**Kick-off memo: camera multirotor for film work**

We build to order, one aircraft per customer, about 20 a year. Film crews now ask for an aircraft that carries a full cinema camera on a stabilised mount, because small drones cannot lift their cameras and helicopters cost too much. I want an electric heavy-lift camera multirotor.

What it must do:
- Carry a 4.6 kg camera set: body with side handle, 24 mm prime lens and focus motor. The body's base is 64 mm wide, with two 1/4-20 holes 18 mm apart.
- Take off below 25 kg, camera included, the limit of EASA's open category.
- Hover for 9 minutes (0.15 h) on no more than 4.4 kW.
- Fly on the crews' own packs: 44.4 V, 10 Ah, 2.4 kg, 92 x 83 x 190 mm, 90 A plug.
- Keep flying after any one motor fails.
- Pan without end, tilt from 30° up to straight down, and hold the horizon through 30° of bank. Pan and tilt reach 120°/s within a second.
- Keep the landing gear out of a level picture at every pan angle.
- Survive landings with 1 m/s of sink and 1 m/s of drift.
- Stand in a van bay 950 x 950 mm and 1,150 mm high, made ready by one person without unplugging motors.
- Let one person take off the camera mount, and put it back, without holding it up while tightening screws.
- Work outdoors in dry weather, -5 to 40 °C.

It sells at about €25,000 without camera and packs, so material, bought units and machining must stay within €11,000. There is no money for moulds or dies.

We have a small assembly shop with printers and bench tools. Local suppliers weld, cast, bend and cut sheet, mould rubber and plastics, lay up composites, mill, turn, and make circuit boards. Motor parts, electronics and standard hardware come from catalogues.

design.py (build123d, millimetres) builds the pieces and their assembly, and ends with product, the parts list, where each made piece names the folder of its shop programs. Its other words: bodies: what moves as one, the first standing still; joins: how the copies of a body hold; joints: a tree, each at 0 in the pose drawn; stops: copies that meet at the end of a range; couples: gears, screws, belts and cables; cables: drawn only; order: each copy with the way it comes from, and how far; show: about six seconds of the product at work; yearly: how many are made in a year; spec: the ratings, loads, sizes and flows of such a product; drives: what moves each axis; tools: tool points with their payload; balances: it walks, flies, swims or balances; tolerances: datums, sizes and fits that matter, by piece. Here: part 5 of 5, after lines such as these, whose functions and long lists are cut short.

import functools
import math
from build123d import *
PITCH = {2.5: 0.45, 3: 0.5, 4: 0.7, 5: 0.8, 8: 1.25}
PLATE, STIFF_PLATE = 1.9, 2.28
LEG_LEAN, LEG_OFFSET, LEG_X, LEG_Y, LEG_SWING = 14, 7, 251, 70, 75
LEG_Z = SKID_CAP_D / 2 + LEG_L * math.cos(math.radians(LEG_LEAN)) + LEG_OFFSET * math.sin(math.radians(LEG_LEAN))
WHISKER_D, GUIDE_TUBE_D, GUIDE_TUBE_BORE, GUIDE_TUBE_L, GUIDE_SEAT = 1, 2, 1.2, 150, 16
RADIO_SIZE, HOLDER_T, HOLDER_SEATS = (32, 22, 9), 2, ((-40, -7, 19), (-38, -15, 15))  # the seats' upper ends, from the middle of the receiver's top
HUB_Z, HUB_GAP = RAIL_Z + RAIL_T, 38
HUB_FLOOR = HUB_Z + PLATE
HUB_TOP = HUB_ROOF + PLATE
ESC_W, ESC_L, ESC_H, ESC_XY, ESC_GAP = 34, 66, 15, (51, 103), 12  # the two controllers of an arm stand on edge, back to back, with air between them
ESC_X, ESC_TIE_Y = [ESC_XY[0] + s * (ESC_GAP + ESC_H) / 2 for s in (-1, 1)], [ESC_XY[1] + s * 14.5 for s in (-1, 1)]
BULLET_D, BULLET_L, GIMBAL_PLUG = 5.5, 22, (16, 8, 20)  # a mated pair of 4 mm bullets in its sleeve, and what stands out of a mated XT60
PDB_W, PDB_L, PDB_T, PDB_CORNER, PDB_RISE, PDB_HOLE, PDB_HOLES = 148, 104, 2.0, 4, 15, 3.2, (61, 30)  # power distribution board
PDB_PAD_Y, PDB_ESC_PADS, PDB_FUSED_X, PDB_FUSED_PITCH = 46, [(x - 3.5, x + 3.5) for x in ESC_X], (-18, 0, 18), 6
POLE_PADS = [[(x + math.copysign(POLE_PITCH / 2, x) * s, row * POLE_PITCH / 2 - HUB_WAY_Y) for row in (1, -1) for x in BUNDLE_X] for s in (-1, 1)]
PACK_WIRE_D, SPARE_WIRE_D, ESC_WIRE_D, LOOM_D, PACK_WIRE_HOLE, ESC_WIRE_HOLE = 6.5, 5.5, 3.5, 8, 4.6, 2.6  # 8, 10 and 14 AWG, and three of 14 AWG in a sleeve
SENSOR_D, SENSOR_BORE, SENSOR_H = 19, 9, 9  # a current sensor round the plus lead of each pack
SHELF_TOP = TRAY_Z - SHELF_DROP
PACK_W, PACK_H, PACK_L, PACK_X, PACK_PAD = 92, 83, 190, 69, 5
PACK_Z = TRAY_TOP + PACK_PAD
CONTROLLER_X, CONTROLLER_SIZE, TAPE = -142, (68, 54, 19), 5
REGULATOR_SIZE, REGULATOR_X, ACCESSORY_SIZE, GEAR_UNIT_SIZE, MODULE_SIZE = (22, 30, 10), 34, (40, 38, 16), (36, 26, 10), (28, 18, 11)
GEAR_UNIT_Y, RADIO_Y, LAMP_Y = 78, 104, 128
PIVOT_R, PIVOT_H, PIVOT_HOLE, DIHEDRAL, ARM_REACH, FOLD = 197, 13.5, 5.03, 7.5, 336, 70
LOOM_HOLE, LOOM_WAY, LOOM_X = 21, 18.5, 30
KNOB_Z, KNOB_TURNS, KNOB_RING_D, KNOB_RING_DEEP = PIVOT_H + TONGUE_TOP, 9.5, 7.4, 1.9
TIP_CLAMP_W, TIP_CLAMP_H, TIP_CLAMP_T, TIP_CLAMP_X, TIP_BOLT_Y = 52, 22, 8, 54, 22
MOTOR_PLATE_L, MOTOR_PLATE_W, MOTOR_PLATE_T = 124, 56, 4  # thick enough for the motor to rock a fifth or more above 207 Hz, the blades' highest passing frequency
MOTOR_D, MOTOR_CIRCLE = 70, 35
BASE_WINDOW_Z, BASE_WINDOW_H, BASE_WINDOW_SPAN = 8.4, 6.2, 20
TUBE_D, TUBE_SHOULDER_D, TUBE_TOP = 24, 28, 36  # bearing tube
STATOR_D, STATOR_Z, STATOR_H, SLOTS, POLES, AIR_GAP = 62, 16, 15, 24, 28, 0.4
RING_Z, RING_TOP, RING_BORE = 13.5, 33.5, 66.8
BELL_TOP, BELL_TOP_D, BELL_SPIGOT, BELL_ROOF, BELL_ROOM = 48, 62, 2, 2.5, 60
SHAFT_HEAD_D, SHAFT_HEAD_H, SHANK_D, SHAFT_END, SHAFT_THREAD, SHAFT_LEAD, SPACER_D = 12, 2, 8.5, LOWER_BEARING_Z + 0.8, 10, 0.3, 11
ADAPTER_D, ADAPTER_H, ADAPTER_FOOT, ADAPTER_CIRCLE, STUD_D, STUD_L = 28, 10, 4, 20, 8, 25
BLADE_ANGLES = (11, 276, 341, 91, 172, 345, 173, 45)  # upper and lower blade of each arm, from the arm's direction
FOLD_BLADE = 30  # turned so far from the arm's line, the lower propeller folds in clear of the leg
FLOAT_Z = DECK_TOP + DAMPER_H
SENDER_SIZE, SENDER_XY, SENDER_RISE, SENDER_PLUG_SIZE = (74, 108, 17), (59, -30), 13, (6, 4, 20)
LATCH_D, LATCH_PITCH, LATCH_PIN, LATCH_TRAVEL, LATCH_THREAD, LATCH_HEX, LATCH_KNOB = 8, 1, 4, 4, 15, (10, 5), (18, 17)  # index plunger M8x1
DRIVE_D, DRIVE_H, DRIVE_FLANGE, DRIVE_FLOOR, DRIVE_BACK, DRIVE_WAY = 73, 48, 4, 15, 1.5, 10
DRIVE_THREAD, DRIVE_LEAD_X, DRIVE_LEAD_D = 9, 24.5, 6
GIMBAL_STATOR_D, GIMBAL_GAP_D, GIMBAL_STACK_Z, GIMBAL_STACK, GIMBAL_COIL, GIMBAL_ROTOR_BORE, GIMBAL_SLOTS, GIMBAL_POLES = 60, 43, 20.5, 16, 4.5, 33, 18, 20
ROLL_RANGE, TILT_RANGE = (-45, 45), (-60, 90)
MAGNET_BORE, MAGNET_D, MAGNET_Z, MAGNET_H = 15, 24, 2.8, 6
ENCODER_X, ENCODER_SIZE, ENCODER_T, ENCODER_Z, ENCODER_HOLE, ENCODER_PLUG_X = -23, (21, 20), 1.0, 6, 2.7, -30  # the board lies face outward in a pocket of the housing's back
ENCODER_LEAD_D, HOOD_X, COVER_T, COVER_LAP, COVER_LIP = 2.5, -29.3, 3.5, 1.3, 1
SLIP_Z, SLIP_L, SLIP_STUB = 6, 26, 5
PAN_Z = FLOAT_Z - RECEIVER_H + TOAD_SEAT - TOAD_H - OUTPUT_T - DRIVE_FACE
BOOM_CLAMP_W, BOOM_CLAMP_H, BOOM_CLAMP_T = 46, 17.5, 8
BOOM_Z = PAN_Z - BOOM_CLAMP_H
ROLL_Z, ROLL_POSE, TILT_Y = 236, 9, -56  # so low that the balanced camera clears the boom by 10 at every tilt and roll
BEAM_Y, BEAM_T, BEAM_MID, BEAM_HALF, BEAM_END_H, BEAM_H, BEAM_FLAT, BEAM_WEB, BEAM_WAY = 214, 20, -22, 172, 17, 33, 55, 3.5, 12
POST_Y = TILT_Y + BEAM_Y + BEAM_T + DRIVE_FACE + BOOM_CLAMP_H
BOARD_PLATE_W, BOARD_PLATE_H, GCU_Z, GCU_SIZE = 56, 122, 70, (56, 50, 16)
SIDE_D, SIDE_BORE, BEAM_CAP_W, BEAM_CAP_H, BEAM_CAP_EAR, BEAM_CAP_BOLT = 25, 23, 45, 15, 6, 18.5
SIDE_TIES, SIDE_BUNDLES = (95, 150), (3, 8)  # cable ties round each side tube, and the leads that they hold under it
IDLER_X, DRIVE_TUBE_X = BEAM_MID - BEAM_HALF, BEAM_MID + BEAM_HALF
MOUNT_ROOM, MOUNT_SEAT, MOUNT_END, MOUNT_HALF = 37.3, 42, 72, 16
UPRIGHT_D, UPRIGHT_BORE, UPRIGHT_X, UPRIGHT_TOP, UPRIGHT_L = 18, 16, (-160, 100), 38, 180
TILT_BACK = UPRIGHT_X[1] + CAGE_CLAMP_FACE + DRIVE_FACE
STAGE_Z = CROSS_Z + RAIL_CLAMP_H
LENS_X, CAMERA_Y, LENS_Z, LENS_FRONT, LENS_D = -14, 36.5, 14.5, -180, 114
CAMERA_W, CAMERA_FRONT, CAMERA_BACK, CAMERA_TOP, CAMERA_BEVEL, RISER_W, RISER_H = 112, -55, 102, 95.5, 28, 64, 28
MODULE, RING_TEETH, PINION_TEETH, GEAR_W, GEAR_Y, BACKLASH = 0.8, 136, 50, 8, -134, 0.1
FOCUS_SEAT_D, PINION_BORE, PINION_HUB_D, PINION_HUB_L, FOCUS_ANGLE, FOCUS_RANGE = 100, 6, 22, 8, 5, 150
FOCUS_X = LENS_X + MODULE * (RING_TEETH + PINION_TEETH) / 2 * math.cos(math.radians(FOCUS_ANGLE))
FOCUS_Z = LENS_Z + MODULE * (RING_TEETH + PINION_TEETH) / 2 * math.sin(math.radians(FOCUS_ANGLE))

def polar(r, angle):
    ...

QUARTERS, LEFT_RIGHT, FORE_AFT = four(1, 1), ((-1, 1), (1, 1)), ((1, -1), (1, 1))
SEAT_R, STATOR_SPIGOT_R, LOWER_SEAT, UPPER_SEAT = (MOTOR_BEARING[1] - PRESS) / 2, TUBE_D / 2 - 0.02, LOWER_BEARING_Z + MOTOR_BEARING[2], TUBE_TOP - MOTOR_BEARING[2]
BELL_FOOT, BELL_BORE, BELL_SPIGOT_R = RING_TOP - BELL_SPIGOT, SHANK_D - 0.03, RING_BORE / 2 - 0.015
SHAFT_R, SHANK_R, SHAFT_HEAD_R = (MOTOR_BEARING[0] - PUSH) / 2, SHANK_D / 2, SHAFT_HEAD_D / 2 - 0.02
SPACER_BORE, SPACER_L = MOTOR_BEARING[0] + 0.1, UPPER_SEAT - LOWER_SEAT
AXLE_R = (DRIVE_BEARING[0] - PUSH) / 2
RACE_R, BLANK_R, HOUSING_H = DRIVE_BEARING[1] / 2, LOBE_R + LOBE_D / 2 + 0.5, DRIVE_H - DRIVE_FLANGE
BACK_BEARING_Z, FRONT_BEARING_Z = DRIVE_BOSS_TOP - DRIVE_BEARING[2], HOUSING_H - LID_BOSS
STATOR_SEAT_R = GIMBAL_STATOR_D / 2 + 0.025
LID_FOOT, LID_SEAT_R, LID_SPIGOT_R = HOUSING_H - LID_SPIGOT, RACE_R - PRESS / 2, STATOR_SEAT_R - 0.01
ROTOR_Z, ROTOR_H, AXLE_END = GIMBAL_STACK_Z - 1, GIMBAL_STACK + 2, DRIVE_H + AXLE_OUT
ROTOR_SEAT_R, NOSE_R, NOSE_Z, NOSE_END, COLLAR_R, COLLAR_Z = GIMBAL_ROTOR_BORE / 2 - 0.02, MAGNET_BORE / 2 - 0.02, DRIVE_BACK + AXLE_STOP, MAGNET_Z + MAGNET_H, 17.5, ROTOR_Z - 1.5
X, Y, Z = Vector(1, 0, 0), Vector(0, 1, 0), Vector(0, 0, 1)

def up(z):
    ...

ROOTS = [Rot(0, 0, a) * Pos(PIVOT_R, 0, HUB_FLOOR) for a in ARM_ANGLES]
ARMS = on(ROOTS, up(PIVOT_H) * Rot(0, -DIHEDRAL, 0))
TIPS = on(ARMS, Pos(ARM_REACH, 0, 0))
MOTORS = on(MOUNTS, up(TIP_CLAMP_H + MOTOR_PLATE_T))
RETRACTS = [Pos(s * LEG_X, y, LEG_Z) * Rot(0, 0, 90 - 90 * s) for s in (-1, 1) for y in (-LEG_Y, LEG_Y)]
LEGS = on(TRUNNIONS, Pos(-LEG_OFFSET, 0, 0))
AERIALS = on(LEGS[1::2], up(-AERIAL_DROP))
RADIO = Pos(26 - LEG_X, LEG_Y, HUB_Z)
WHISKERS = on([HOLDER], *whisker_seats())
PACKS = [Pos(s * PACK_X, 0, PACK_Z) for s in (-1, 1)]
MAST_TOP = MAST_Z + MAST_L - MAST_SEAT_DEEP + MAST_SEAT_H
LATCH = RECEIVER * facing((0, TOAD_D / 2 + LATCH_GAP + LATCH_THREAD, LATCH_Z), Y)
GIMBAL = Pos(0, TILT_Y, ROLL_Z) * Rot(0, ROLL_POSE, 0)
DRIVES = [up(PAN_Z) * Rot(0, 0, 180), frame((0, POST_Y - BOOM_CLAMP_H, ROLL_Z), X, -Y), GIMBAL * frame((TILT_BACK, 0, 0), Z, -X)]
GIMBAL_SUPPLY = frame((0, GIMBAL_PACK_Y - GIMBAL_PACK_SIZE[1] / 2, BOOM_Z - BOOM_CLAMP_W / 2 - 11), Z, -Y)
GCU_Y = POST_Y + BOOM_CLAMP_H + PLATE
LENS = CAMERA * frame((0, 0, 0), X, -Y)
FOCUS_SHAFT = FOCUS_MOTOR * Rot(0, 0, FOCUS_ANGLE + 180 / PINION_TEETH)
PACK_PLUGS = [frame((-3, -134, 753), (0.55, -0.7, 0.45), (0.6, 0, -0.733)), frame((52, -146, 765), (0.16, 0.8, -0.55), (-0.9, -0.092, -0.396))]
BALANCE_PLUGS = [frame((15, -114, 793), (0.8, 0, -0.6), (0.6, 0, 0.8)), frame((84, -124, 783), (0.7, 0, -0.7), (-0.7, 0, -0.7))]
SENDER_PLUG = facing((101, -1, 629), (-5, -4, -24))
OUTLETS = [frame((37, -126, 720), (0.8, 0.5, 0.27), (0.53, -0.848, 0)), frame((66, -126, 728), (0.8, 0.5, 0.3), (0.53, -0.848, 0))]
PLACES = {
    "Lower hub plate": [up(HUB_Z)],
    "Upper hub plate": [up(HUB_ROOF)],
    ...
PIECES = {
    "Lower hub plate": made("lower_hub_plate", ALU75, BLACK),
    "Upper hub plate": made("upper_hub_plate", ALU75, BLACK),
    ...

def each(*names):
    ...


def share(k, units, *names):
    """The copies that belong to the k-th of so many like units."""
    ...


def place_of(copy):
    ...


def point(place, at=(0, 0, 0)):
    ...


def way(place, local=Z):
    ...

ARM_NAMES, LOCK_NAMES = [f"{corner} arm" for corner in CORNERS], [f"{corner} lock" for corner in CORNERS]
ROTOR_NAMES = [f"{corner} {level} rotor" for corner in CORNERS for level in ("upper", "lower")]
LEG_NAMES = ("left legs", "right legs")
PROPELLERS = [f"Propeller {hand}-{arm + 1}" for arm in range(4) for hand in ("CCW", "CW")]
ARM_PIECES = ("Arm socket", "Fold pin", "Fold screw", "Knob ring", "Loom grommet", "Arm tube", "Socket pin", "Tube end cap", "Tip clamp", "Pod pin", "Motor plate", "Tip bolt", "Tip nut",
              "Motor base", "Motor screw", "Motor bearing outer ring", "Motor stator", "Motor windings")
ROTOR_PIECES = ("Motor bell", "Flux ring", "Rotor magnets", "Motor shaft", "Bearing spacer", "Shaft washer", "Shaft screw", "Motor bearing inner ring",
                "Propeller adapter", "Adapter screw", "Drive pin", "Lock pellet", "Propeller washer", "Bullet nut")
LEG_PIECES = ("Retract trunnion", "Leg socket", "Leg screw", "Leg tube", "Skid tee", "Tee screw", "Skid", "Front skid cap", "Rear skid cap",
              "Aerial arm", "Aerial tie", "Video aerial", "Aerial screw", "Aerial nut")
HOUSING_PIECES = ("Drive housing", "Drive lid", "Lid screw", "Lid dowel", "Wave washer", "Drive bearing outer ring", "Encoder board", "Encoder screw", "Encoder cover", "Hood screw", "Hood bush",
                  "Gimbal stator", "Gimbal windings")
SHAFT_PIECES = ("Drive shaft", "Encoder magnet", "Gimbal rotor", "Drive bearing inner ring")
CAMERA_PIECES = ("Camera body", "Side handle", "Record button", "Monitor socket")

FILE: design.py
BODIES = {
    "frame": ["Lower hub plate-1"],
    **{name: share(k, 4, *ARM_PIECES) for k, name in enumerate(ARM_NAMES)},
    **{name: share(k, 4, "Lock knob", "Lock bolt") for k, name in enumerate(LOCK_NAMES)},
    **{name: [*share(k, 8, *ROTOR_PIECES), PROPELLERS[k]] for k, name in enumerate(ROTOR_NAMES)},
    **{name: share(k, 2, *LEG_PIECES) for k, name in enumerate(LEG_NAMES)},
    "latch": each("Latch pin"),
    "pan frame": [*share(0, 3, *HOUSING_PIECES), *share(1, 3, *HOUSING_PIECES), *share(0, 2, "Stop pad"), *each("Slip ring rotor", "Slip ring bush", "Boom bolt", "Boom nut", "Post bolt", "Post nut"),
                  *each("Cage frame", "Cage post", "Cage screw", "Lobe screw", "Lobe spacer", "Boom tube", "Post tube", "Boom clamp", "Elbow clamp", "Pan bolt", "Left elbow plate",
                        "Right elbow plate", "Elbow bolt", "Elbow screw", "Controller plate", "Roll bolt", "Gimbal controller", "Controller screw", "Gimbal radio", "Lens radio", "Gimbal battery", "Gimbal plug", "Gimbal strap")],
    "roll frame": [*share(1, 3, *SHAFT_PIECES), *share(2, 3, *HOUSING_PIECES), *share(1, 2, "Stop pad"), "Stop pin-1", *each("Idler tie", "Drive tie"),
                   *each("Roll beam", "Beam screw", "Beam grommet", "Beam cap", "Cap screw", "Idler tube", "Drive tube", "Idler housing", "Idler bearing outer ring", "Tilt mount", "Mount screw", "Cable cover", "Cover screw")],
    "camera cage": [*share(2, 3, *SHAFT_PIECES), "Stop pin-2", *each("Upright bolt", "Upright nut"),
                    *each("Idler bearing inner ring", "Idler axle", "Cage clamp", "Axle screw", "Pinch screw", "Upright tube", "Rubber foot", "Cage foot", "Cross tube", "Stage saddle", "Stage clamp", "Stage clamp screw",
                          "Camera stage", "Stage screw", "Camera sensor", "Rod bracket", "Bracket screw", "Lens rod", "Camera screw", *CAMERA_PIECES, "Lens mount", "Lens mount screw", "Lens barrel", "Lens glass", "Focus motor")],
    "focus ring": each("Focus ring", "Focus gear"),
    "focus pinion": each("Focus shaft", "Focus pinion", "Pinion screw"),
}


def hinge(name, parent, body, place, axis=Z, **more):
    return {"name": name, "type": "hinge", "on": parent, "moves": body, "at": point(place), "axis": way(place, axis), **more}


JOINTS = [
    *[hinge(name, "frame", name, root * up(PIVOT_H), Y, range=[0, FOLD], holds_by=share(k, 4, "Arm socket", "Arm root"),
            after={LOCK_NAMES[k]: 360 * KNOB_TURNS, ROTOR_NAMES[2 * k + 1]: (BLADE_ANGLES[2 * k + 1] + FOLD_BLADE * (-1) ** k) % 180})
      for k, (name, root) in enumerate(zip(ARM_NAMES, ROOTS))],
    *[hinge(name, "frame", name, lever, type="screw", pitch=PITCH[5], range=[0, 360 * KNOB_TURNS], comes_out=True) for name, lever in zip(LOCK_NAMES, PLACES["Lock knob"])],
    *[hinge(name, ARM_NAMES[k // 2], name, motor) for k, (name, motor) in enumerate(zip(ROTOR_NAMES, MOTORS))],
    *[hinge(name, "frame", name, retract, -Y, range=[0, LEG_SWING]) for name, retract in zip(LEG_NAMES, RETRACTS[::2])],
    hinge("latch", "frame", "latch", LATCH, type="slide", range=[0, LATCH_TRAVEL]),
    hinge("pan", "frame", "pan frame", DRIVES[0]),
    hinge("roll", "pan frame", "roll frame", GIMBAL, Y, range=[end - ROLL_POSE for end in ROLL_RANGE]),
    hinge("tilt", "roll frame", "camera cage", GIMBAL, X, range=list(TILT_RANGE)),
    hinge("focus", "camera cage", "focus ring", LENS * up(-GEAR_Y), range=[-FOCUS_RANGE, FOCUS_RANGE]),
    hinge("focus pinion", "camera cage", "focus pinion", FOCUS_SHAFT),
]

STOPS = [{"joint": name, "at": at, "between": share(k, 4, piece, "Arm root")} for k, name in enumerate(ARM_NAMES) for at, piece in ((0, "Arm socket"), (FOLD, "Fold pin"))]

DRIVE_RATINGS = [
    # 170 rpm a volt gives 0.056 N m an ampere: 25 A rated, 46 A at 6,200 rpm, where a propeller alone lifts 90 N
    *[{"joint": name, "by": share(k, 8, "Motor stator", "Rotor magnets"), "rated": 1.4, "peak": 2.6, "speed": 6200 * 6, "brake": False} for k, name in enumerate(ROTOR_NAMES)],
    *[{"joint": name, "by": share(2 * k, 4, "Retract case", "Retract trunnion"), "rated": 3, "peak": 6, "speed": 20, "brake": True} for k, name in enumerate(LEG_NAMES)],
    *[{"joint": name, "by": share(k, 3, "Gimbal stator", "Gimbal rotor"), "rated": 0.8, "peak": 2.2, "speed": speed, "brake": False}
      for k, (name, speed) in enumerate((("pan", 150), ("roll", 100), ("tilt", 150)))],
    # at the ring: the lens motor's 0.3 and 0.45 N m through 50 and 136 teeth
    {"joint": "focus", "by": each("Focus motor", "Focus shaft"), "rated": 0.8, "peak": 1.2, "speed": 200, "brake": False},
]

def fits(face, *rounds, levels=(), general="ISO 2768-fH", runout=0.03):
    """A piece that seats on a face. Each round fit is a point on its skin and its band; the first is the datum axis, and the others run true to it.
    Each level is a point on a plane face, and how far that may lie off."""
    return {"general": general, "datums": [list(face), list(rounds[0][0])],
            "features": [*[{"at": list(at), "size": size, "ra": 0.8, **({"position": runout} if n else {})} for n, (at, size) in enumerate(rounds)],
                         *[{"at": list(at), "place": off} for at, off in levels]]}


TOLERANCES = {
    # Rotors: the shank is 0.01 to 0.035 tight in the bell, and the shaft ends 0.45 or more short of the lower bearing's face, so that its screw always clamps
    "Motor base": fits((0, 13, 0), ((0, SEAT_R, LOWER_SEAT - 3), "JS7"), ((0, SEAT_R, UPPER_SEAT + 3), "JS7"), ((0, STATOR_SPIGOT_R, STATOR_Z + 5), "h7"),
                       levels=[((0, 9, LOWER_SEAT), 0.02), ((0, 9, UPPER_SEAT), 0.02)]),
    "Bearing spacer": fits((0, 5, 0), ((0, SPACER_BORE / 2, 5), [0, 0.1]), levels=[((0, 5, SPACER_L), 0.02)]),
    "Motor shaft": fits((0, 5, BELL_TOP), ((0, SHAFT_R, LOWER_SEAT + 10), "js6"), ((0, SHANK_R, BELL_TOP - 5), "js6"), ((0, SHAFT_HEAD_R, BELL_TOP + 1), "h7"), levels=[((0, 3, SHAFT_END), 0.05)]),
    "Motor bell": fits((0, 6, BELL_TOP), ((0, BELL_BORE / 2, BELL_TOP - 5), "H7"), ((0, BELL_SPIGOT_R, RING_TOP - 1), "h7"), levels=[((0, 5, TUBE_TOP), 0.03)]),
    "Flux ring": fits((0, MOTOR_D / 2 - 0.8, RING_TOP), ((0, RING_BORE / 2, RING_TOP - 5), "H7")),
    "Propeller adapter": fits((12, 0, 0), ((0, SHAFT_HEAD_D / 2, 1), "H7"), ((0, STUD_D / 2, ADAPTER_H + 5), "h8")),
    # Gimbal drives: the lid has 0.02 to 0.07 of play, which tilts the bearings by 6 arcmin at most; the lengths set the wave washer's room to 2 +/- 0.4, and its force to 45 to 75 N
    "Drive housing": fits((33, 0, HOUSING_H), ((0, STATOR_SEAT_R, HOUSING_H - 5), "H7"), ((0, RACE_R, BACK_BEARING_Z + 3), "H7"), runout=0.02),
    "Drive lid": fits((35, 0, HOUSING_H), ((0, LID_SPIGOT_R, HOUSING_H - 1), "h6"), ((0, LID_SEAT_R, FRONT_BEARING_Z + 3), "JS7"), runout=0.02),
    "Drive shaft": fits((0, 9, AXLE_END), ((0, AXLE_R, FRONT_BEARING_Z + 3), "js7"), ((0, AXLE_R, BACK_BEARING_Z + 3), "js7"), ((0, ROTOR_SEAT_R, ROTOR_Z + 2), "h7"), ((0, NOSE_R, MAGNET_Z + 3), "h7")),
}


def joined(kind, first, second):
    """Each of the more numerous copies with its fellow among the others."""
    first, second = (each(copies) if isinstance(copies, str) else copies for copies in (first, second))
    count = max(len(first), len(second))
    return [[first[n * len(first) // count], second[n * len(second) // count], kind] for n in range(count)]


BOOM_CLAMPS = [share(k, 2, name) for name in ("Boom clamp", "Elbow clamp") for k in (0, 1)]  # at the pan drive, at the roll drive, and at the elbow on boom and post
POD_CLAMPS = each("Tip clamp")[3::4]  # the lower, outer half of each arm
JOINS = [
    *joined("press", "Root dowel", "Arm root"),
    *joined("glue", "Current sensor", "Distribution board"),
    *joined("tie", "Lead tie", "Lead guide"),
    *joined("glue", "Speed controller", "Lower hub plate"),
    *joined("tie", "Controller tie", "Speed controller"),
    *joined("tie", "Controller tie", "Lower hub plate"),
    *joined("glue", each("Controller pad", "Avionics regulator", "Accessory regulator", "Gear controller", "Status lamp", "Telemetry radio"), "Upper hub plate"),
    *joined("glue", "Flight controller", "Controller pad"),
    *joined("glue", "Inertial sensor", "Sensor shelf"),
    *joined("glue", "Radio receiver", ["Gear rail-2"]),
    *joined("glue", "Whisker holder", "Radio receiver"),
    *joined("glue", "Whisker tube", "Whisker holder"),
    *joined("glue", "Mast", each("Mast foot", "Mast seat")),
    *joined("glue", "Satellite antenna", "Mast seat"),
    *joined("glue", "Pack pad", "Battery tray"),
    *joined("tie", "Pack strap", "Battery sleeve"),
    *joined("tie", "Pack strap", "Battery tray"),
    *joined("sew", "Strap buckle", ["Pack strap-1"]),

    *joined("glue", "Arm tube", "Arm socket"),
    *joined("glue", "Socket pin", "Arm socket"),
    *joined("glue", "Lock bolt", "Lock knob"),
    *joined("press", "Loom grommet", "Arm socket"),
    *joined("press", "Pod pin", POD_CLAMPS),
    *joined("glue", "Tube end cap", "Arm tube"),
    *joined("press", "Motor bearing outer ring", "Motor base"),
    *joined("glue", "Motor stator", "Motor base"),
    *joined("press", "Motor shaft", "Motor bell"),
    *joined("glue", "Flux ring", "Motor bell"),
    *joined("glue", "Rotor magnets", "Flux ring"),
    *joined("press", "Drive pin", "Propeller adapter"),
    *joined("press", "Lock pellet", "Propeller adapter"),

    *joined("tie", "Retract tie", "Retract case"),
    *joined("tie", "Retract tie", "Gear rail"),
    *joined("glue", "Leg tube", "Leg socket"),
    *joined("clamp", "Skid tee", "Leg tube"),
    *joined("clamp", "Skid tee", "Skid"),
    *joined("press", "Front skid cap", "Skid"),
    *joined("press", "Rear skid cap", "Skid"),
    *joined("tie", "Aerial tie", "Aerial arm"),
    *joined("tie", "Aerial tie", each("Leg tube")[1::2]),

    *joined("snap", "Damper", "Deck"),
    *joined("snap", "Damper", "Gimbal plate"),
    *joined("glue", "Sender pad", "Gimbal plate"),
    *joined("glue", "Video sender", "Sender pad"),
    *joined("clamp", "Release receiver", "Release spigot"),
    *joined("press", "Spigot key", "Release spigot"),

    *joined("press", each("Drive bearing outer ring")[1::2], "Drive lid"),
    *joined("press", "Lid dowel", "Drive housing"),
    *joined("glue", "Stop pad", each("Drive lid")[1:]),
    *joined("press", "Stop pin", ["Roll beam-1", "Cage clamp-2"]),
    *joined("glue", "Encoder magnet", "Drive shaft"),
    *joined("press", "Hood bush", "Encoder cover"),
    *joined("glue", "Gimbal stator", "Drive housing"),
    *joined("glue", "Gimbal rotor", "Drive shaft"),
    *joined("glue", "Slip ring case", ["Drive shaft-1"]),
    *joined("press", "Slip ring bush", ["Drive housing-1", "Slip ring rotor-1"]),
    *joined("clamp", BOOM_CLAMPS[0] + BOOM_CLAMPS[2], "Boom tube"),
    *joined("clamp", BOOM_CLAMPS[1] + BOOM_CLAMPS[3], "Post tube"),
    *joined("glue", each("Gimbal radio", "Lens radio"), "Gimbal controller"),
    *joined("tie", "Gimbal strap", each("Gimbal battery", "Boom tube")),
    *joined("press", "Beam grommet", "Roll beam"),
    *joined("clamp", "Beam cap", each("Idler tube", "Drive tube")),
    *joined("clamp", "Roll beam", each("Idler tube", "Drive tube")),
    *joined("glue", each("Idler tube", "Drive tube"), each("Idler housing", "Tilt mount")),
    *joined("tie", each("Idler tie", "Drive tie"), each("Idler tube", "Drive tube")),
    *joined("press", "Idler bearing outer ring", "Idler housing"),
    *joined("press", "Idler bearing inner ring", "Idler axle"),
    *joined("clamp", "Cage clamp", "Upright tube"),
    *joined("press", "Rubber foot", "Upright tube"),
    *joined("glue", "Upright tube", "Cage foot"),
    *joined("glue", "Cross tube", ["Cage foot-1"]),
    *joined("glue", "Cross tube", ["Cage foot-2"]),
    *[join for cross in each("Cross tube") for join in joined("clamp", each("Stage saddle", "Stage clamp"), [cross])],
    *joined("glue", "Camera sensor", "Camera stage"),
    *joined("glue", "Lens rod", "Rod bracket"),
    *joined("clamp", "Focus motor", "Lens rod"),
    *joined("clamp", "Lens mount", "Lens barrel"),
    *joined("glue", "Focus gear", "Focus ring"),
]


# Order of assembly

def put(copies, source=None, travel=80):
    return {"put": copies, **({"from": [round(v, 6) for v in source], "travel": travel} if source else {})}


def fit(copies, local=Z, travel=80):
    """Copies that come in along an axis of their own, one step for each direction."""
    steps = {}
    for copy in each(copies) if isinstance(copies, str) else copies:
        steps.setdefault(tuple(way(place_of(copy), local)), []).append(copy)
    return [put(batch, source, travel) for source, batch in steps.items()]


def tied(copies):
    return {"put": copies, "in_place": "tied"}


def group(name, *steps):
    return {"group": name, "steps": list(steps)}


def motor_steps(k):
    """The finished bell is balanced in two planes to G6.3, 1.9 g mm, with epoxy putty inside its skirt and under its roof."""
    of = functools.partial(share, k, 8)
    out, back = way(MOTORS[k]), way(MOTORS[k], -Z)
    bearings = [share(2 * k + n, 16, "Motor bearing outer ring", "Motor bearing inner ring") for n in (0, 1)]
    return [group(f"bell {k + 1}", put(of("Motor bell")), put(of("Motor shaft"), out), put(of("Flux ring"), back), put(of("Rotor magnets"), back),
                  put(of("Propeller adapter"), out), put(of("Adapter screw", "Drive pin"), out), *fit(of("Lock pellet"), travel=10)),
            group(f"motor {k + 1}", put(of("Motor base")), put(bearings[0], back), put(of("Bearing spacer"), out), put(bearings[1], out), put(of("Motor stator", "Motor windings"), out),
                  put([f"@bell {k + 1}"], out), put(of("Shaft washer"), back), put(of("Shaft screw"), back), put(of("Motor plate"), back), put(of("Motor screw"), back))]


def arm_steps(k):
    of = functools.partial(share, k, 4)
    out, over, under = way(ARMS[k], X), way(ARMS[k]), way(ARMS[k], -Z)
    return [*motor_steps(2 * k), *motor_steps(2 * k + 1),
            group(f"arm {k + 1}", put(of("Arm socket")), put(of("Knob ring"), Z), put(of("Loom grommet"), under), put(of("Arm tube"), out), put(of("Socket pin"), under), put(of("Tube end cap"), out),
                  put(of("Tip clamp")[:2], over), put(of("Tip clamp")[2:], under), put(of("Pod pin"), under),
                  put([f"@motor {2 * k + 1}"], over), put([f"@motor {2 * k + 2}"], under), put(of("Tip bolt"), over), put(of("Tip nut"), under))]


def leg_steps(k):
    of = functools.partial(share, k, 2)
    leg = LEGS[2 * k]
    out, inward = way(leg, X), way(leg, -X)
    return [group(LEG_NAMES[k], put(of("Skid")), put(of("Skid tee")[1::2], inward), put(of("Leg tube"), out), put(of("Skid tee")[::2], out), *fit(of("Tee screw")),
                  put(of("Leg socket"), way(leg)), *fit(of("Front skid cap", "Rear skid cap")), put(of("Aerial arm"), inward), tied(of("Aerial tie")),
                  *fit(of("Video aerial"), Y), *fit(of("Aerial screw")), *fit(of("Aerial nut"))),
            put([f"@{LEG_NAMES[k]}"], way(leg, -Z), 80), *fit(of("Leg screw"), travel=30)]


def drive_steps(k, name, *more):
    of = functools.partial(share, k, 3)
    out, back = way(DRIVES[k]), way(DRIVES[k], -Z)
    bearings = [share(2 * k + n, 6, "Drive bearing outer ring", "Drive bearing inner ring") for n in (0, 1)]
    return [group(f"{name} shaft", put(of("Drive shaft")), put(of("Gimbal rotor"), out), put(of("Encoder magnet"), back)),
            group(f"{name} lid", put(of("Drive lid")), put(bearings[1], back), *fit(share(k - 1, 2, "Stop pad"))),
            group(f"{name} drive", put(of("Drive housing")), put(of("Wave washer", "Lid dowel"), out), put(bearings[0], out), put(of("Gimbal stator", "Gimbal windings"), out),
                  put([f"@{name} shaft"], out), put([f"@{name} lid"], out), put(of("Lid screw"), out), put(of("Encoder board"), back), put(of("Encoder screw"), back),
                  put(of("Encoder cover"), back), put(of("Hood screw", "Hood bush"), back), *more)]


GIMBAL_X, GIMBAL_Z = Vector(way(GIMBAL, X)), Vector(way(GIMBAL, Z))
ORDER = [
    *[group(f"root {k + 1}", put(share(k, 4, "Arm root")), put(share(k, 4, "Root dowel"), -Z)) for k in range(4)],
    put(each("Lower hub plate")), *[put([f"@root {k + 1}"], Z) for k in range(4)], put(each("Hub spacer", "Board spacer", "Rail block"), Z),
    put([*share(0, 2, "Root screw", "Spacer screw", "Board screw")], -Z), put(each("Distribution board"), Z), put([*share(1, 2, "Board screw"), *each("Current sensor")], Z),
    put(each("Speed controller"), Z), tied(each("Controller tie")),
    *[group(f"rail {k + 1}", put(share(k, 4, "Gear rail")), put(share(k, 4, "Retract case", "Retract bushes", "Retract trunnion"), -Z), put(share(k, 4, "Retract screw"), Z), tied(share(k, 4, "Retract tie")))
      for k in range(4)],
    *[put([f"@rail {k + 1}"], -Z) for k in range(4)], put(each("Rail bolt"), -Z), put(each("Deck stud"), -Z), put(each("Deck post"), -Z),
    group("hub lid", put(each("Upper hub plate")), put(each("Tray post"), Z), put([*share(0, 2, "Tray screw"), *each("Lead guide")], -Z), put(each("Guide screw"), Z)),
    put(["@hub lid"], Z), put([*share(1, 2, "Root screw", "Spacer screw"), *each("Rail screw")], Z), tied(each("Lead tie")),
    put(each("Controller pad", "Avionics regulator", "Accessory regulator", "Gear controller", "Status lamp", "Telemetry radio", "Radio receiver"), Z), put(each("Flight controller", "Whisker holder"), Z),
    group("tray", put(each("Sensor shelf")), put(each("Shelf spacer", "Inertial sensor"), Z), put(share(0, 2, "Shelf screw"), -Z)),
    group("mast", put(each("Battery tray")), put(each("Mast foot", "Pack pad"), Z), put(each("Mast screw"), -Z), put(["@tray"], -Z), put(share(1, 2, "Shelf screw"), Z),
          put(each("Mast"), Z), put(each("Mast seat"), Z), put(each("Satellite antenna"), Z)),
    put(["@mast"], Z), put(share(1, 2, "Tray screw"), Z, 300),
    *[step for k in range(4) for step in (*arm_steps(k), put([f"@arm {k + 1}"], way(ROOTS[k], X)))],
    *fit("Pivot bolt", travel=55), *fit("Pivot nut", travel=20), *fit("Fold pin", travel=45), *fit("Fold screw", travel=30), *fit("Phase plug", travel=30),
    *[step for k in range(4) for step in (group(f"lever {k + 1}", put(share(k, 4, "Lock knob")), put(share(k, 4, "Lock bolt"), Z)), put([f"@lever {k + 1}"], Z))],

    group("deck", put(each("Gimbal plate")), put(each("Release receiver"), -Z), put(each("Release stud"), Z), put(each("Release nut"), Z), put(each("Damper"), -Z), put(each("Deck"), -Z),
          put(each("Sender pad"), Z), put(each("Video sender"), Z)),
    put(["@deck"], -Z, 600), put(each("Deck screw"), -Z), put(each("Sender plug"), X, 20), *leg_steps(0), *leg_steps(1), *fit("Whisker tube", travel=30),

    *drive_steps(0, "pan", put(each("Slip ring case", "Slip ring rotor"), Z), put(each("Slip ring bush"), -Z), put(each("Pan flange"), Z), put(each("Flange screw"), Z),
                 put(each("Lobe spacer"), polar(1, 30) + (0,), 30), put(["Cage frame-1"], -Z), put(each("Cage post"), Z), put(["Cage frame-2"], Z), *fit("Lobe screw"), *fit("Cage screw"),
                 put(each("Release spigot"), Z), put(each("Spigot screw"), Z), *fit("Spigot key", travel=20)),
    *drive_steps(1, "roll"),
    group("beam", put(each("Roll beam")), put(["Stop pin-1"], Y)),
    group("tilt clamp", put(["Cage clamp-2"]), put(["Stop pin-2"], GIMBAL_X)),
    *drive_steps(2, "tilt", put(each("Cable cover"), GIMBAL_X), *fit("Cover screw"), put(each("Tilt mount"), Y), *fit("Mount screw"), put(each("Drive tube"), Y),
                 put(["@tilt clamp"], -GIMBAL_X), *fit(share(1, 2, "Axle screw"))),
    group("idler", put(each("Idler housing")), put(each("Idler bearing outer ring", "Idler bearing inner ring"), GIMBAL_X), put(each("Idler tube"), Y), put(each("Idler axle"), GIMBAL_X),
          put(["Cage clamp-1"], GIMBAL_X), *fit(share(0, 2, "Axle screw"))),
    group("cradle", put(["Cage foot-1"]), put(each("Cross tube"), GIMBAL_X), put(["Cage foot-2"], GIMBAL_X), put(each("Upright tube"), GIMBAL_Z), put(each("Rubber foot"), -GIMBAL_Z),
          put(each("Stage saddle"), GIMBAL_Z), put(each("Stage clamp"), -GIMBAL_Z), *fit("Stage clamp screw"), put(each("Camera stage"), GIMBAL_Z), *fit("Stage screw"), *fit("Camera sensor"),
          put(each("Rod bracket"), GIMBAL_Z), *fit("Bracket screw"), *fit("Lens rod")),
    group("controller", put(each("Controller plate")), put(each("Gimbal controller"), Y), *fit("Controller screw"), *fit(each("Gimbal radio", "Lens radio"))),
    group("gimbal", put(["@pan drive"]), put(BOOM_CLAMPS[0][:2], -Z), put(each("Boom tube"), -Z), put(BOOM_CLAMPS[0][2:], -Z), *fit("Pan bolt"),
          *fit(BOOM_CLAMPS[2], Y), put(each("Post tube"), -Z, 240), *fit(BOOM_CLAMPS[3], Y), *fit("Elbow bolt"), *fit(each("Boom bolt", "Post bolt"), travel=45), *fit(each("Boom nut", "Post nut"), travel=20),
          put(each("Left elbow plate"), -X), put(each("Right elbow plate"), X), *fit("Elbow screw"),
          *fit(BOOM_CLAMPS[1], Y), put(["@controller"], Y), put(["@roll drive"], -Y), *fit("Roll bolt"), put(["@beam"], -Y), *fit("Beam screw"), *fit("Beam grommet"),
          put(["@idler"], -GIMBAL_X), put(["@tilt drive"], GIMBAL_X), *fit("Beam cap", Y), *fit("Cap screw"), put(["@cradle"], -GIMBAL_Z, 120),
          *fit("Upright bolt"), *fit("Upright nut"), *fit("Pinch screw"), tied(each("Idler tie", "Drive tie")),  # the cradle brings the tilt bearings into line; the beam caps are tightened last
          put(each("Gimbal battery"), -Z, 40), tied(each("Gimbal strap")), *fit("Gimbal plug", travel=30)),
    put(["@gimbal"], -Z, 600), *fit("Latch nut", travel=20), put(each("Latch body", "Latch pin"), Y, 30), *fit("Release bolt"),

    group("lens", put(each("Lens barrel", "Lens glass", "Focus ring")), put(each("Focus gear"), Y, 100)),
    group("lens motor", put(each("Focus motor", "Focus shaft")), *fit("Focus pinion", -Z), *fit("Pinion screw")),
    {"put": each(*CAMERA_PIECES), "path": [list(GIMBAL_Z * 40), [0, -400, 0]]}, *fit("Camera screw"), *fit("Lens mount"), *fit("Lens mount screw"),
    put(["@lens motor"], -Y, 150), put(["@lens"], -Y, 150),
    *[put([propeller], way(motor)) for propeller, motor in zip(PROPELLERS, MOTORS)], *fit("Propeller washer"), *fit("Bullet nut"),
    *[{"put": share(k, 2, "Battery cells", "Battery sleeve"), "path": [[0, 0, 10], [0, -300, 0]]} for k in (0, 1)], tied(each("Pack strap")), put(each("Strap buckle"), Z),
    put(each("Pack plug", "Balance plug", "Outlet plug"), -Y),
]

# Cables
#
# Flight rail: two 12S packs in parallel, 44.4 V, 500 A together; each has its own XT90 anti-spark plug, which connects and isolates it, and 8 AWG leads.
#   The hover takes 4.4 kW, 50 A a plug. Both packs are needed: the flight controller arms only when both current sensors show a draw, and comes down at once if one drops out.
#   By its own sensor it holds each pack to its plug's 90 A, which lifts 1.45 times the weight, and to 120 A for 10 s, which lifts 1.75 times; a single motor still reaches its 46 A.
#   The rail has no fuse, which would drop the aircraft; the regulators report its voltage, and the flight controller lands at 42 V.
#   The distribution board joins the packs, takes a ground supply on two EC5 sockets, and feeds eight 80 A speed controllers on 14 AWG pairs (silicone, 200 C, 54 A).
#   Each controller drives one rotor motor (12 A in the hover, 46 A peak) by bullet plugs and a sleeved loom of three such wires through its arm, and stops it when its signal is lost.
# 5 V rails, 2 x 3 A: fuses F1 and F3 each feed a regulator, and either of these alone runs the flight controller with its inertial sensor, current sensors, satellite antenna,
#   receiver, telemetry radio and status lamp (1.2 A together). The pilot arms and disarms the motors by radio; there is no stop button.
# 6 V rail, 5 A: fuse F2 and the accessory regulator feed the gear controller, which has a fused output for each retract (1 A) and takes only a signal from the flight controller.
# 12 V rail, 3 A: accessory regulator to video sender (0.7 A), which has a coaxial lead to each paddle aerial.
# The three fuses break 1500 A at 125 V DC or more; a short behind one draws up to 1050 A.
# Bands: control, gimbal and lens receivers hop in 2.4 GHz; the steady video carrier is at 5.8 GHz, and telemetry under 1 GHz.
# Gimbal rail: its own 4S pack, 14.8 V, 80 A, by an XT60 plug to the gimbal controller (3 x 20 A). That has a motor lead (three 18 AWG wires, 7 A, 20 A for 2 s) and a 3.3 V SPI lead
#   to the absolute encoder of each drive, a lead to the inertial sensor under the camera, and one to each receiver; the lens receiver drives the focus motor (1.5 A peak).
# The camera runs on the battery in its side handle; its video passes the roll shaft and the slip ring to the sender.

BLACK_LEAD, RED_LEAD, SIGNAL_LEAD = "black rubber", "#d8262c rubber", "#e0662a plastic"


def run(body, place, *points):
    return [(body, (place * Pos(*p)).position) for p in points]


def fixed(*points, body="frame"):
    return run(body, Location(), *points)


def cable(d, finish, corners, bend=None):
    """Straight runs from corner to corner, joined by the widest bends that fit, up to the given radius."""
    spots = [p for _, p in corners]
    runs = [(b - a).normalized() for a, b in zip(spots, spots[1:])]
    turns = [0, *[math.radians(a.get_angle(b)) for a, b in zip(runs, runs[1:])], 0]
    room = [(b - a).length / max(math.tan(s / 2) + math.tan(t / 2), 1e-6) for a, b, s, t in zip(spots, spots[1:], turns, turns[1:])]
    through = [(*corners[0], runs[0])]
    for (body, corner), before, after, turn, *fits in zip(corners[1:-1], runs, runs[1:], turns[1:], room, room[1:]):
        radius = min(*fits, bend or 30 * d)
        reach = radius * math.tan(turn / 2)
        middle = [(body, corner + (after - before).normalized() * radius * (1 / math.cos(turn / 2) - 1), (before + after).normalized())] if turn > 0.7 else []
        through += [(body, corner - before * reach, before), *middle, (body, corner + after * reach, after)]
    through.append((*corners[-1], runs[-1]))
    through = [a for n, (a, b) in enumerate(zip(through, through[1:])) if n == 0 or (a[1] - b[1]).length > 1.5 < (a[1] - spots[0]).length] + through[-1:]
    return {"d": d, "finish": finish, "through": [[body, [round(v, 2) for v in p], [round(v, 4) for v in heading]] for body, p, heading in through]}


PDB_Z, ESC_NEAR, ESC_FAR = HUB_FLOOR + PDB_RISE, ESC_XY[1] - ESC_L / 2, ESC_XY[1] + ESC_L / 2
SERVO_Z, SERVO_IN, SERVO_OUT = HUB_TOP + TAPE + 8, CONTROLLER_X + CONTROLLER_SIZE[0] / 2 - 4, CONTROLLER_X - CONTROLLER_SIZE[0] / 2 + 4
BUS_Y, MODULE_Z, ACCESSORY_Z, BOARD_TOP = CONTROLLER_SIZE[1] / 2, HUB_TOP + 6, HUB_TOP + 13, PDB_Z + PDB_T


def rotor_cables(k, lower):
    """Phase wires, loom, supply pair and signal lead of one motor."""
    (sx, sy), s, arm = QUARTERS[k], -1 if lower else 1, ARM_NAMES[k]
    window, apart, x = TIP_CLAMP_H + MOTOR_PLATE_T + BASE_WINDOW_Z, LOOM_D / 2 + 0.1, ESC_X[lower]
    side, z, high = apart * s * sx * sy, HUB_FLOOR + ESC_W / 2, HUB_FLOOR + 31 - 2.2 * lower
    wires = [cable(ESC_WIRE_D, BLACK_LEAD, run(arm, TIPS[k], (20, y, s * (window + 2.8)), (28, y, s * window), (36, y, s * window), (46, 0.6 * y, s * (window + 1)))) for y in (-3.6, 0, 3.6)]
    loom = [*run(arm, TIPS[k], (42, 0, s * (window + 0.6)), (70, 0, s * 44), (95, 0, s * 44), (95, 0, s * apart), (50, 0, s * apart)),
            *run(arm, ARMS[k], (140, side, 0), (100, side, 3), (LOOM_X, side, 3), (LOOM_X, side, -42 - 4 * lower)),
            *fixed((sx * 112, sy * (176 + 10 * lower), 640 - 6 * lower), (sx * x, sy * (200 - 4 * lower), z), (sx * x, sy * (ESC_FAR + BULLET_L), z))]
    socket = sy * (4 + 3 * lower + 6 * (sx < 0))
    signal = fixed((sx * x, sy * ESC_NEAR, high), (sx * x, sy * 58, high), (-86, sy * 58, high), (-86, socket, high), (-86, socket, SERVO_Z), (SERVO_IN, socket, SERVO_Z))
    return [*wires, cable(LOOM_D, BLACK_LEAD, loom, 24), cable(2, SIGNAL_LEAD, signal),
            *[cable(ESC_WIRE_D, finish, fixed((sx * pad, sy * ESC_NEAR, BOARD_TOP + 7), (sx * pad, sy * (PDB_PAD_Y + 8), BOARD_TOP + 7), (sx * pad, sy * PDB_PAD_Y, BOARD_TOP)))
              for pad, finish in zip(PDB_ESC_PADS[lower], (RED_LEAD, BLACK_LEAD))]]


def pack_cables(k, plus):
    """One pole of a pack: to its plug, on to the board, and from the spare socket beside it."""
    pad, spare, pole, finish, face = POLE_PADS[plus][k], POLE_PADS[plus][2 + k], -1 if plus else 1, RED_LEAD if plus else BLACK_LEAD, 0.8 - PACK_L / 2
    x, z = (2 * k - 1) * PACK_X + 22 + 13 * plus, PACK_Z + 44 + 10 * k + 6 * plus
    return [cable(PACK_WIRE_D, finish, [*fixed((x, face, z), (x + 6 * k, face - 36, z)), *run("frame", PACK_PLUGS[k], (5.5 * pole, 0, -42), (5.5 * pole, 0, -12))]),
            cable(PACK_WIRE_D, BLACK_LEAD, [*run("frame", PACK_PLUGS[k], (5.5 * pole, 0, 12), (5.5 * pole, 0, 39 - 9 * k)), *fixed((pad[0] + 14 - 12 * k, -82, 738), (*pad, 738), (*pad, BOARD_TOP))], 20),
            cable(SPARE_WIRE_D, finish, [*run("frame", OUTLETS[k], (5 * pole, 0, -8), (5 * pole, 0, -32)), *fixed((spare[0], -74, 731), (*spare, 731), (*spare, BOARD_TOP))], 17)]


def retract_cable(k):
    sx, sy = (-1, 1)[k // 2], (-1, 1)[k % 2]
    z, y = LEG_Z + 11, GEAR_UNIT_Y - 6 + 3 * sy
    return cable(2, SIGNAL_LEAD, fixed((sx * GEAR_UNIT_SIZE[0] / 2, y, MODULE_Z), (sx * 50, y, MODULE_Z), (sx * 78, 32 + 3 * sy, MODULE_Z), (sx * 92, 18 + 3 * sy, 690), (sx * 128, sy * 20, 674),
                                       (sx * 146, sy * 32, z), (sx * 158, sy * LEG_Y, z), (sx * (LEG_X - 70), sy * LEG_Y, z)), 12)


def fused_pair(k):
    """From the board to a regulator."""
    x, y = [(-REGULATOR_X, REGULATOR_SIZE[1] / 2), (0, ACCESSORY_SIZE[1] / 2), (REGULATOR_X, REGULATOR_SIZE[1] / 2)][k]
    return [cable(2, finish, fixed((PDB_FUSED_X[k] + s, PDB_PAD_Y, BOARD_TOP), (PDB_FUSED_X[k] + s, PDB_PAD_Y, MODULE_Z), (x + s, y + 10, MODULE_Z), (x + s, y, MODULE_Z)), 8)
            for s, finish in ((-PDB_FUSED_PITCH / 2, BLACK_LEAD), (PDB_FUSED_PITCH / 2, RED_LEAD))]


SENDER_Z, SENDER_LEFT, SENDER_RIGHT = FLOAT_Z + PLATE + SENDER_RISE + 8, SENDER_XY[0] - SENDER_SIZE[0] / 2, SENDER_XY[0] + SENDER_SIZE[0] / 2
GCU_BACK, GCU_FOOT, GCU_HEAD = GCU_Y + GCU_SIZE[2] / 2, ROLL_Z + GCU_Z - GCU_SIZE[1] / 2, ROLL_Z + GCU_Z + GCU_SIZE[1] / 2


def panning(*points):
    return fixed(*points, body="pan frame")


def through_roll(x, z, end):
    """From behind the post, through the roll shaft, and along the front of the beam."""
    return [*panning((x, POST_Y + 44 + z, ROLL_Z + z), (x, POST_Y - 20, ROLL_Z + z)), *run("roll frame", GIMBAL, (x, BEAM_Y + 30, z), (x, BEAM_Y - 14, z), (end, BEAM_Y - 6, 2 * z))]


def from_controller(x):
    return panning((x, GCU_BACK, GCU_FOOT), (x, GCU_BACK, GCU_FOOT - 14))


def beside_boom(side):
    """From the controller's head to behind the pan drive, above the camera's sweep."""
    return panning((side * 14, GCU_BACK, GCU_HEAD), (side * 14, GCU_BACK, GCU_HEAD + 14), (side * 32, GCU_BACK, GCU_HEAD + 38), (side * 32, POST_Y - 50, BOOM_Z), (side * 32, 24, BOOM_Z))


def under_tube(x, z):
    """Through the cable ties of the drive tube."""
    level = z - (SIDE_D + SIDE_BUNDLES[1]) / 2
    return run("roll frame", GIMBAL, (DRIVE_TUBE_X + x - 12, SIDE_TIES[1] + 42, level - 2), *[(DRIVE_TUBE_X + x, y, level) for y in (SIDE_TIES[1] + 22, SIDE_TIES[0] - 9)], (TILT_BACK + 4 + x, MOUNT_END + 2, level - 3))


def drive_cables(d, x, end, lane, slot, bend):
    """Motor or encoder lead to each of the three drives: it enters the back at x, and takes this lane in the roll shaft and this slot under the drive tube."""
    side = 1 if x > 0 else -1

    def inward(body, k):
        return run(body, DRIVES[k], (x, 0, -BOOM_CLAMP_H), (x, 0, end))
    return [cable(d, BLACK_LEAD, [*beside_boom(-side), *inward("pan frame", 0)], bend),
            cable(d, BLACK_LEAD, [*from_controller(side * 18), *panning((side * 46, GCU_BACK - 4, ROLL_Z + 14), (side * 46, POST_Y + 4, ROLL_Z)), *inward("pan frame", 1)], bend),
            cable(d, BLACK_LEAD, [*from_controller(6 + 2 * side), *through_roll(*lane, 124), *under_tube(*slot), *run("roll frame", GIMBAL, (TILT_BACK + BOOM_CLAMP_H, 46, x)), *inward("roll frame", 2)], bend)]


def through_tilt(z):
    """Along the drive tube, under the cable cover, and through the tilt shaft."""
    return [*under_tube(1.6 + z, -2.2 + z), *run("roll frame", GIMBAL, (TILT_BACK + 12, 54, z - 10), (TILT_BACK + 8, 30, z), (TILT_BACK + 8, 0, z), (TILT_BACK - 10, 0, z)),
            *run("camera cage", GIMBAL, (UPRIGHT_X[1] + 30, -1, z), (UPRIGHT_X[1] + 19, -1, z), (UPRIGHT_X[1] + 4, 18, z))]


def caged(*points):
    return run("camera cage", GIMBAL, *points)


CABLES = [
    *[lead for k in range(4) for lower in (0, 1) for lead in rotor_cables(k, lower)],
    *[lead for k in (0, 1) for plus in (0, 1) for lead in pack_cables(k, plus)],
    *[retract_cable(k) for k in range(4)],
    *[cable(1.5, finish, [*run("frame", PACKS[k], (38, 0.8 - PACK_L / 2, 46 - 3 * n), (38, -PACK_L / 2 - 14, 46 - 3 * n)), *run("frame", BALANCE_PLUGS[k], (4 * n - 6, 0, -24 - 3 * n), (4 * n - 6, 0, 0))])
      for k in (0, 1) for n, finish in enumerate((RED_LEAD, "#2a45a8 plastic", "white plastic", "#e8c020 plastic"))],
    # regulators: in, both 5 V rails, 6 V and the gear's signal, 12 V; current sensors
    *[lead for k in range(3) for lead in fused_pair(k)],
    cable(3, BLACK_LEAD, fixed((-REGULATOR_X - REGULATOR_SIZE[0] / 2, -10, MODULE_Z), (-62, -14, MODULE_Z), (-100, -42, 724), (-135, -40, 752), (-180, -30, 746), (-196, -17, SERVO_Z), (SERVO_OUT, -17, SERVO_Z))),
    cable(3, BLACK_LEAD, fixed((REGULATOR_X, -REGULATOR_SIZE[1] / 2, MODULE_Z), (REGULATOR_X, -25, MODULE_Z), (-60, -25, MODULE_Z), (-94, -17, SERVO_Z), (SERVO_IN, -17, SERVO_Z))),
    cable(3, RED_LEAD, fixed((10, ACCESSORY_SIZE[1] / 2, ACCESSORY_Z), (10, 40, ACCESSORY_Z), (10, 56, MODULE_Z), (10, GEAR_UNIT_Y - GEAR_UNIT_SIZE[1] / 2, MODULE_Z))),
    cable(2, SIGNAL_LEAD, fixed((-118, BUS_Y, SERVO_Z), (-118, 64, SERVO_Z), (-60, GEAR_UNIT_Y + 4, MODULE_Z), (-GEAR_UNIT_SIZE[0] / 2, GEAR_UNIT_Y + 4, MODULE_Z))),
    *[lead for y, finish in ((-1, RED_LEAD), (1, BLACK_LEAD)) for lead in (
        cable(1.6, finish, [*fixed((ACCESSORY_SIZE[0] / 2, 7 + y, ACCESSORY_Z), (86, 7 + y, ACCESSORY_Z), (86, 7 + y, 664)), *run("frame", SENDER_PLUG, (y, 0, -10), (y, 0, 0))], 14),
        cable(1.6, finish, [*run("frame", SENDER_PLUG, (y, 0, SENDER_PLUG_SIZE[2]), (y, 0, SENDER_PLUG_SIZE[2] + 8)), *fixed((124, y - 15, SENDER_Z), (SENDER_RIGHT, y - 15, SENDER_Z))], 14))],
    *[cable(2, SIGNAL_LEAD, fixed((x, y + SENSOR_D / 2, BOARD_TOP + 7), (x, lane, BOARD_TOP + 7), (-80, lane, BOARD_TOP + 7), (-80, lane, SERVO_Z), (SERVO_IN, lane, SERVO_Z)), 10)
      for (x, y), lane in zip(POLE_PADS[1], (-1.2, 1.2))],
    # satellite antenna, inertial sensor, status lamp, telemetry radio, receiver and its whiskers
    cable(3, BLACK_LEAD, fixed((3, 17, MAST_TOP + 0.2), (3, 17, MAST_TOP - 60), (13, 26, 850), (8, 42, 790), (4, 48, 741), (-100, 48, 738), (-134, 58, SERVO_Z), (-134, BUS_Y, SERVO_Z))),
    cable(3, BLACK_LEAD, fixed((-20, 0, SHELF_TOP + 8), (-104, -8, SHELF_TOP + 8), (-112, -52, 730), (-128, -52, SERVO_Z), (-128, -BUS_Y, SERVO_Z))),
    cable(3, BLACK_LEAD, fixed((SERVO_IN, 17, SERVO_Z), (-82, 17, SERVO_Z), (-82, 22, 675), (-50, 22, 675), (-7, 40, 675), (-12, 40, 612), (14, 40, 612), (9, 44, 677), (4, 156, 677), (0, 156, MODULE_Z), (0, LAMP_Y + MODULE_SIZE[1] / 2, MODULE_Z)), 14),
    cable(2, BLACK_LEAD, fixed((-124, BUS_Y, SERVO_Z), (-124, 68, SERVO_Z), (-76, 76, MODULE_Z), (-50, RADIO_Y, MODULE_Z), (-MODULE_SIZE[0] / 2, RADIO_Y, MODULE_Z))),
    cable(2, SIGNAL_LEAD, fixed((SERVO_OUT, 17, SERVO_Z), (-200, 17, SERVO_Z), (-192, 50, 690), (-192, LEG_Y, HUB_Z + 5), (42 - LEG_X, LEG_Y, HUB_Z + 5))),
    *[cable(WHISKER_D, BLACK_LEAD, [*run("frame", RADIO, (-RADIO_SIZE[0] / 2, y, 6), (-RADIO_SIZE[0] / 2 - 7, y, 6), (-RADIO_SIZE[0] / 2 - 7, y, 20)), *run("frame", seat, (0, 0, -9), (0, 0, GUIDE_TUBE_L))], 5)
      for y, seat in zip((4, 0), WHISKERS)],
    # aerials
    cable(1.2, BLACK_LEAD, [*fixed((SENDER_LEFT, 0, SENDER_Z), (-30, 10, 586), (-90, 34, 556), (-170, 70, 556), (-222, 96, 610)), *run("left legs", AERIALS[0], (-40, -22, 30), (-110, -14, 20), (-110, -3.5, 6))]),
    cable(1.2, BLACK_LEAD, [*fixed((SENDER_RIGHT + 26, 0, SENDER_Z), (150, 10, SENDER_Z - 14), (196, 44, 570), (222, 44, 624)), *run("right legs", AERIALS[1], (-30, -20, 40), (-110, -14, 20), (-110, 3.5, 6))]),

    # video: sender to slip ring, slip ring to camera
    cable(3, BLACK_LEAD, fixed((SENDER_LEFT, -7, SENDER_Z), (0, -5, SENDER_Z), (0, 0, FLOAT_Z - 10), (0, 0, PAN_Z + 60), (0, 0, PAN_Z + SLIP_Z + SLIP_L - 2)), 14),
    cable(3, BLACK_LEAD, [*panning((0, 0, PAN_Z - 1), (0, 0, BOOM_Z), (-7, 60, BOOM_Z), (-7, POST_Y - 33, BOOM_Z), (-7, POST_Y - 33, BOOM_Z - 90), (-66, POST_Y - 14, 316), (-62, POST_Y + 50, ROLL_Z + 18)),
                          *through_roll(-2.9, 0, IDLER_X + 26), *run("roll frame", GIMBAL, (IDLER_X + 12, SIDE_TIES[1] + 42, -17),
                          *[(IDLER_X, y, -(SIDE_D + SIDE_BUNDLES[0]) / 2) for y in (SIDE_TIES[1] + 22, SIDE_TIES[0] - 14)], (IDLER_X - 24, 56, -8), (IDLER_X - 54, 14, 2)),
                          *caged((IDLER_X - 20, -26, -24), (-146, -24, -38), (-143, 58, -38), (-146, 74, -70), (-102, 84, -42), (LENS_X - CAMERA_W / 2, 84, -42))], 10),
    # gimbal supply, both receivers, drives, camera sensor, focus motor, and the whip of the gimbal receiver
    *[cable(3, finish, [*run("pan frame", GIMBAL_SUPPLY, (x, 0, GIMBAL_PLUG[2]), (x, 0, GIMBAL_PLUG[2] + 13), (x, -27, GIMBAL_PLUG[2] + 13), (x, -27, -100)),
                        *panning((27, POST_Y - 6, BOOM_Z - 34 + x), (27, GCU_BACK + 4 + x, GCU_HEAD + 34 - x / 2), (x, GCU_BACK + 4, GCU_HEAD + 19 - x), (x, GCU_BACK, GCU_HEAD))], 12)
      for x, finish in ((-3.5, BLACK_LEAD), (3.5, RED_LEAD))],
    *[cable(2, BLACK_LEAD, panning((s * 20, GCU_Y + GCU_SIZE[2], z), (s * 20, GCU_Y + 27, z), (s * 38, GCU_Y + 27, z), (s * 38, GCU_Y + face, z))) for s, face, z in ((-1, 17, GCU_HEAD - 12), (1, 16, GCU_FOOT + 20))],
    *drive_cables(4, DRIVE_LEAD_X, GIMBAL_STACK_Z - GIMBAL_COIL, (2.4, 1.2), (-1.2, 1.4), 14),
    *drive_cables(ENCODER_LEAD_D, HOOD_X, ENCODER_Z - ENCODER_T, (2.2, -2.5), (-1.8, -1.9), 9),
    cable(2, BLACK_LEAD, [*from_controller(-4), *through_roll(-0.9, 3.3, 124), *through_tilt(1.2), *caged((77, 22, -10), (77, 0, -78), (58, -52, -82), (34, -56, STAGE_Z - 6), (8, -62, STAGE_Z - 5), (LENS_X + 11, -62, STAGE_Z - 5))], 9),
    cable(2, BLACK_LEAD, [*panning((GCU_SIZE[0] / 2 + 10, GCU_Y + 8, GCU_FOOT + 1), (GCU_SIZE[0] / 2 + 10, GCU_Y + 16, GCU_FOOT - 20)), *through_roll(-0.9, -3.3, 124), *through_tilt(-1.2),
                          *caged((76, 22, -8), (76, -24, -34), (FOCUS_X + 26, -66, FOCUS_Z - 62), (FOCUS_X + 26, CAMERA_Y + GEAR_Y + 4, FOCUS_Z - 62))], 9),
    cable(3, BLACK_LEAD, panning((-42, GCU_Y + 2, ROLL_Z + GCU_Z + 49), (-42, GCU_Y + 2, BOOM_Z), (-38, 100, BOOM_Z), (-46, 0, 428), (-36, -46, 450), (30, -46, 472), (52, -10, 494), (68, 24, 500), (72, 38, PAN_Z + DRIVE_H + PLATE))),
]

SPIN = 720
product = {
    "name": "Heavy-lift coaxial camera multirotor",
    "yearly": 20,
    "pieces": PIECES,
    "bodies": BODIES,
    "joins": JOINS,
    "joints": JOINTS,
    "stops": STOPS,
    "couples": [{"follows": "focus pinion", "drive": "focus", "ratio": -RING_TEETH / PINION_TEETH, "between": each("Focus pinion", "Focus gear")}],
    "drives": DRIVE_RATINGS,
    "tools": [{"on": "Camera stage-1", "at": point(GIMBAL), "payload_kg": 4.6}],
    "balances": True,  # it flies
    "tolerances": TOLERANCES,
    "cables": CABLES,
    "order": ORDER,
    "show": [{"move": {**{name: SPIN * (n + 1) for name in ROTOR_NAMES}, **move}, "seconds": 1.5, "steady": True} for n, move in enumerate((
        {**dict.fromkeys(LEG_NAMES, LEG_SWING), "roll": -ROLL_POSE},
        {"pan": 120, "tilt": 60, "focus": 120},
        {"pan": -60, "tilt": -20, "roll": 20, "focus": -60},
        {**dict.fromkeys(LEG_NAMES, 0), "pan": 0, "tilt": 0, "roll": 0, "focus": 0}))],
    "spec": {"grams": 24960, "volts": 44.4, "watts": 4400, "run_hours": 0.15, "use": "outdoor", "celsius": [-5, 40]},
}
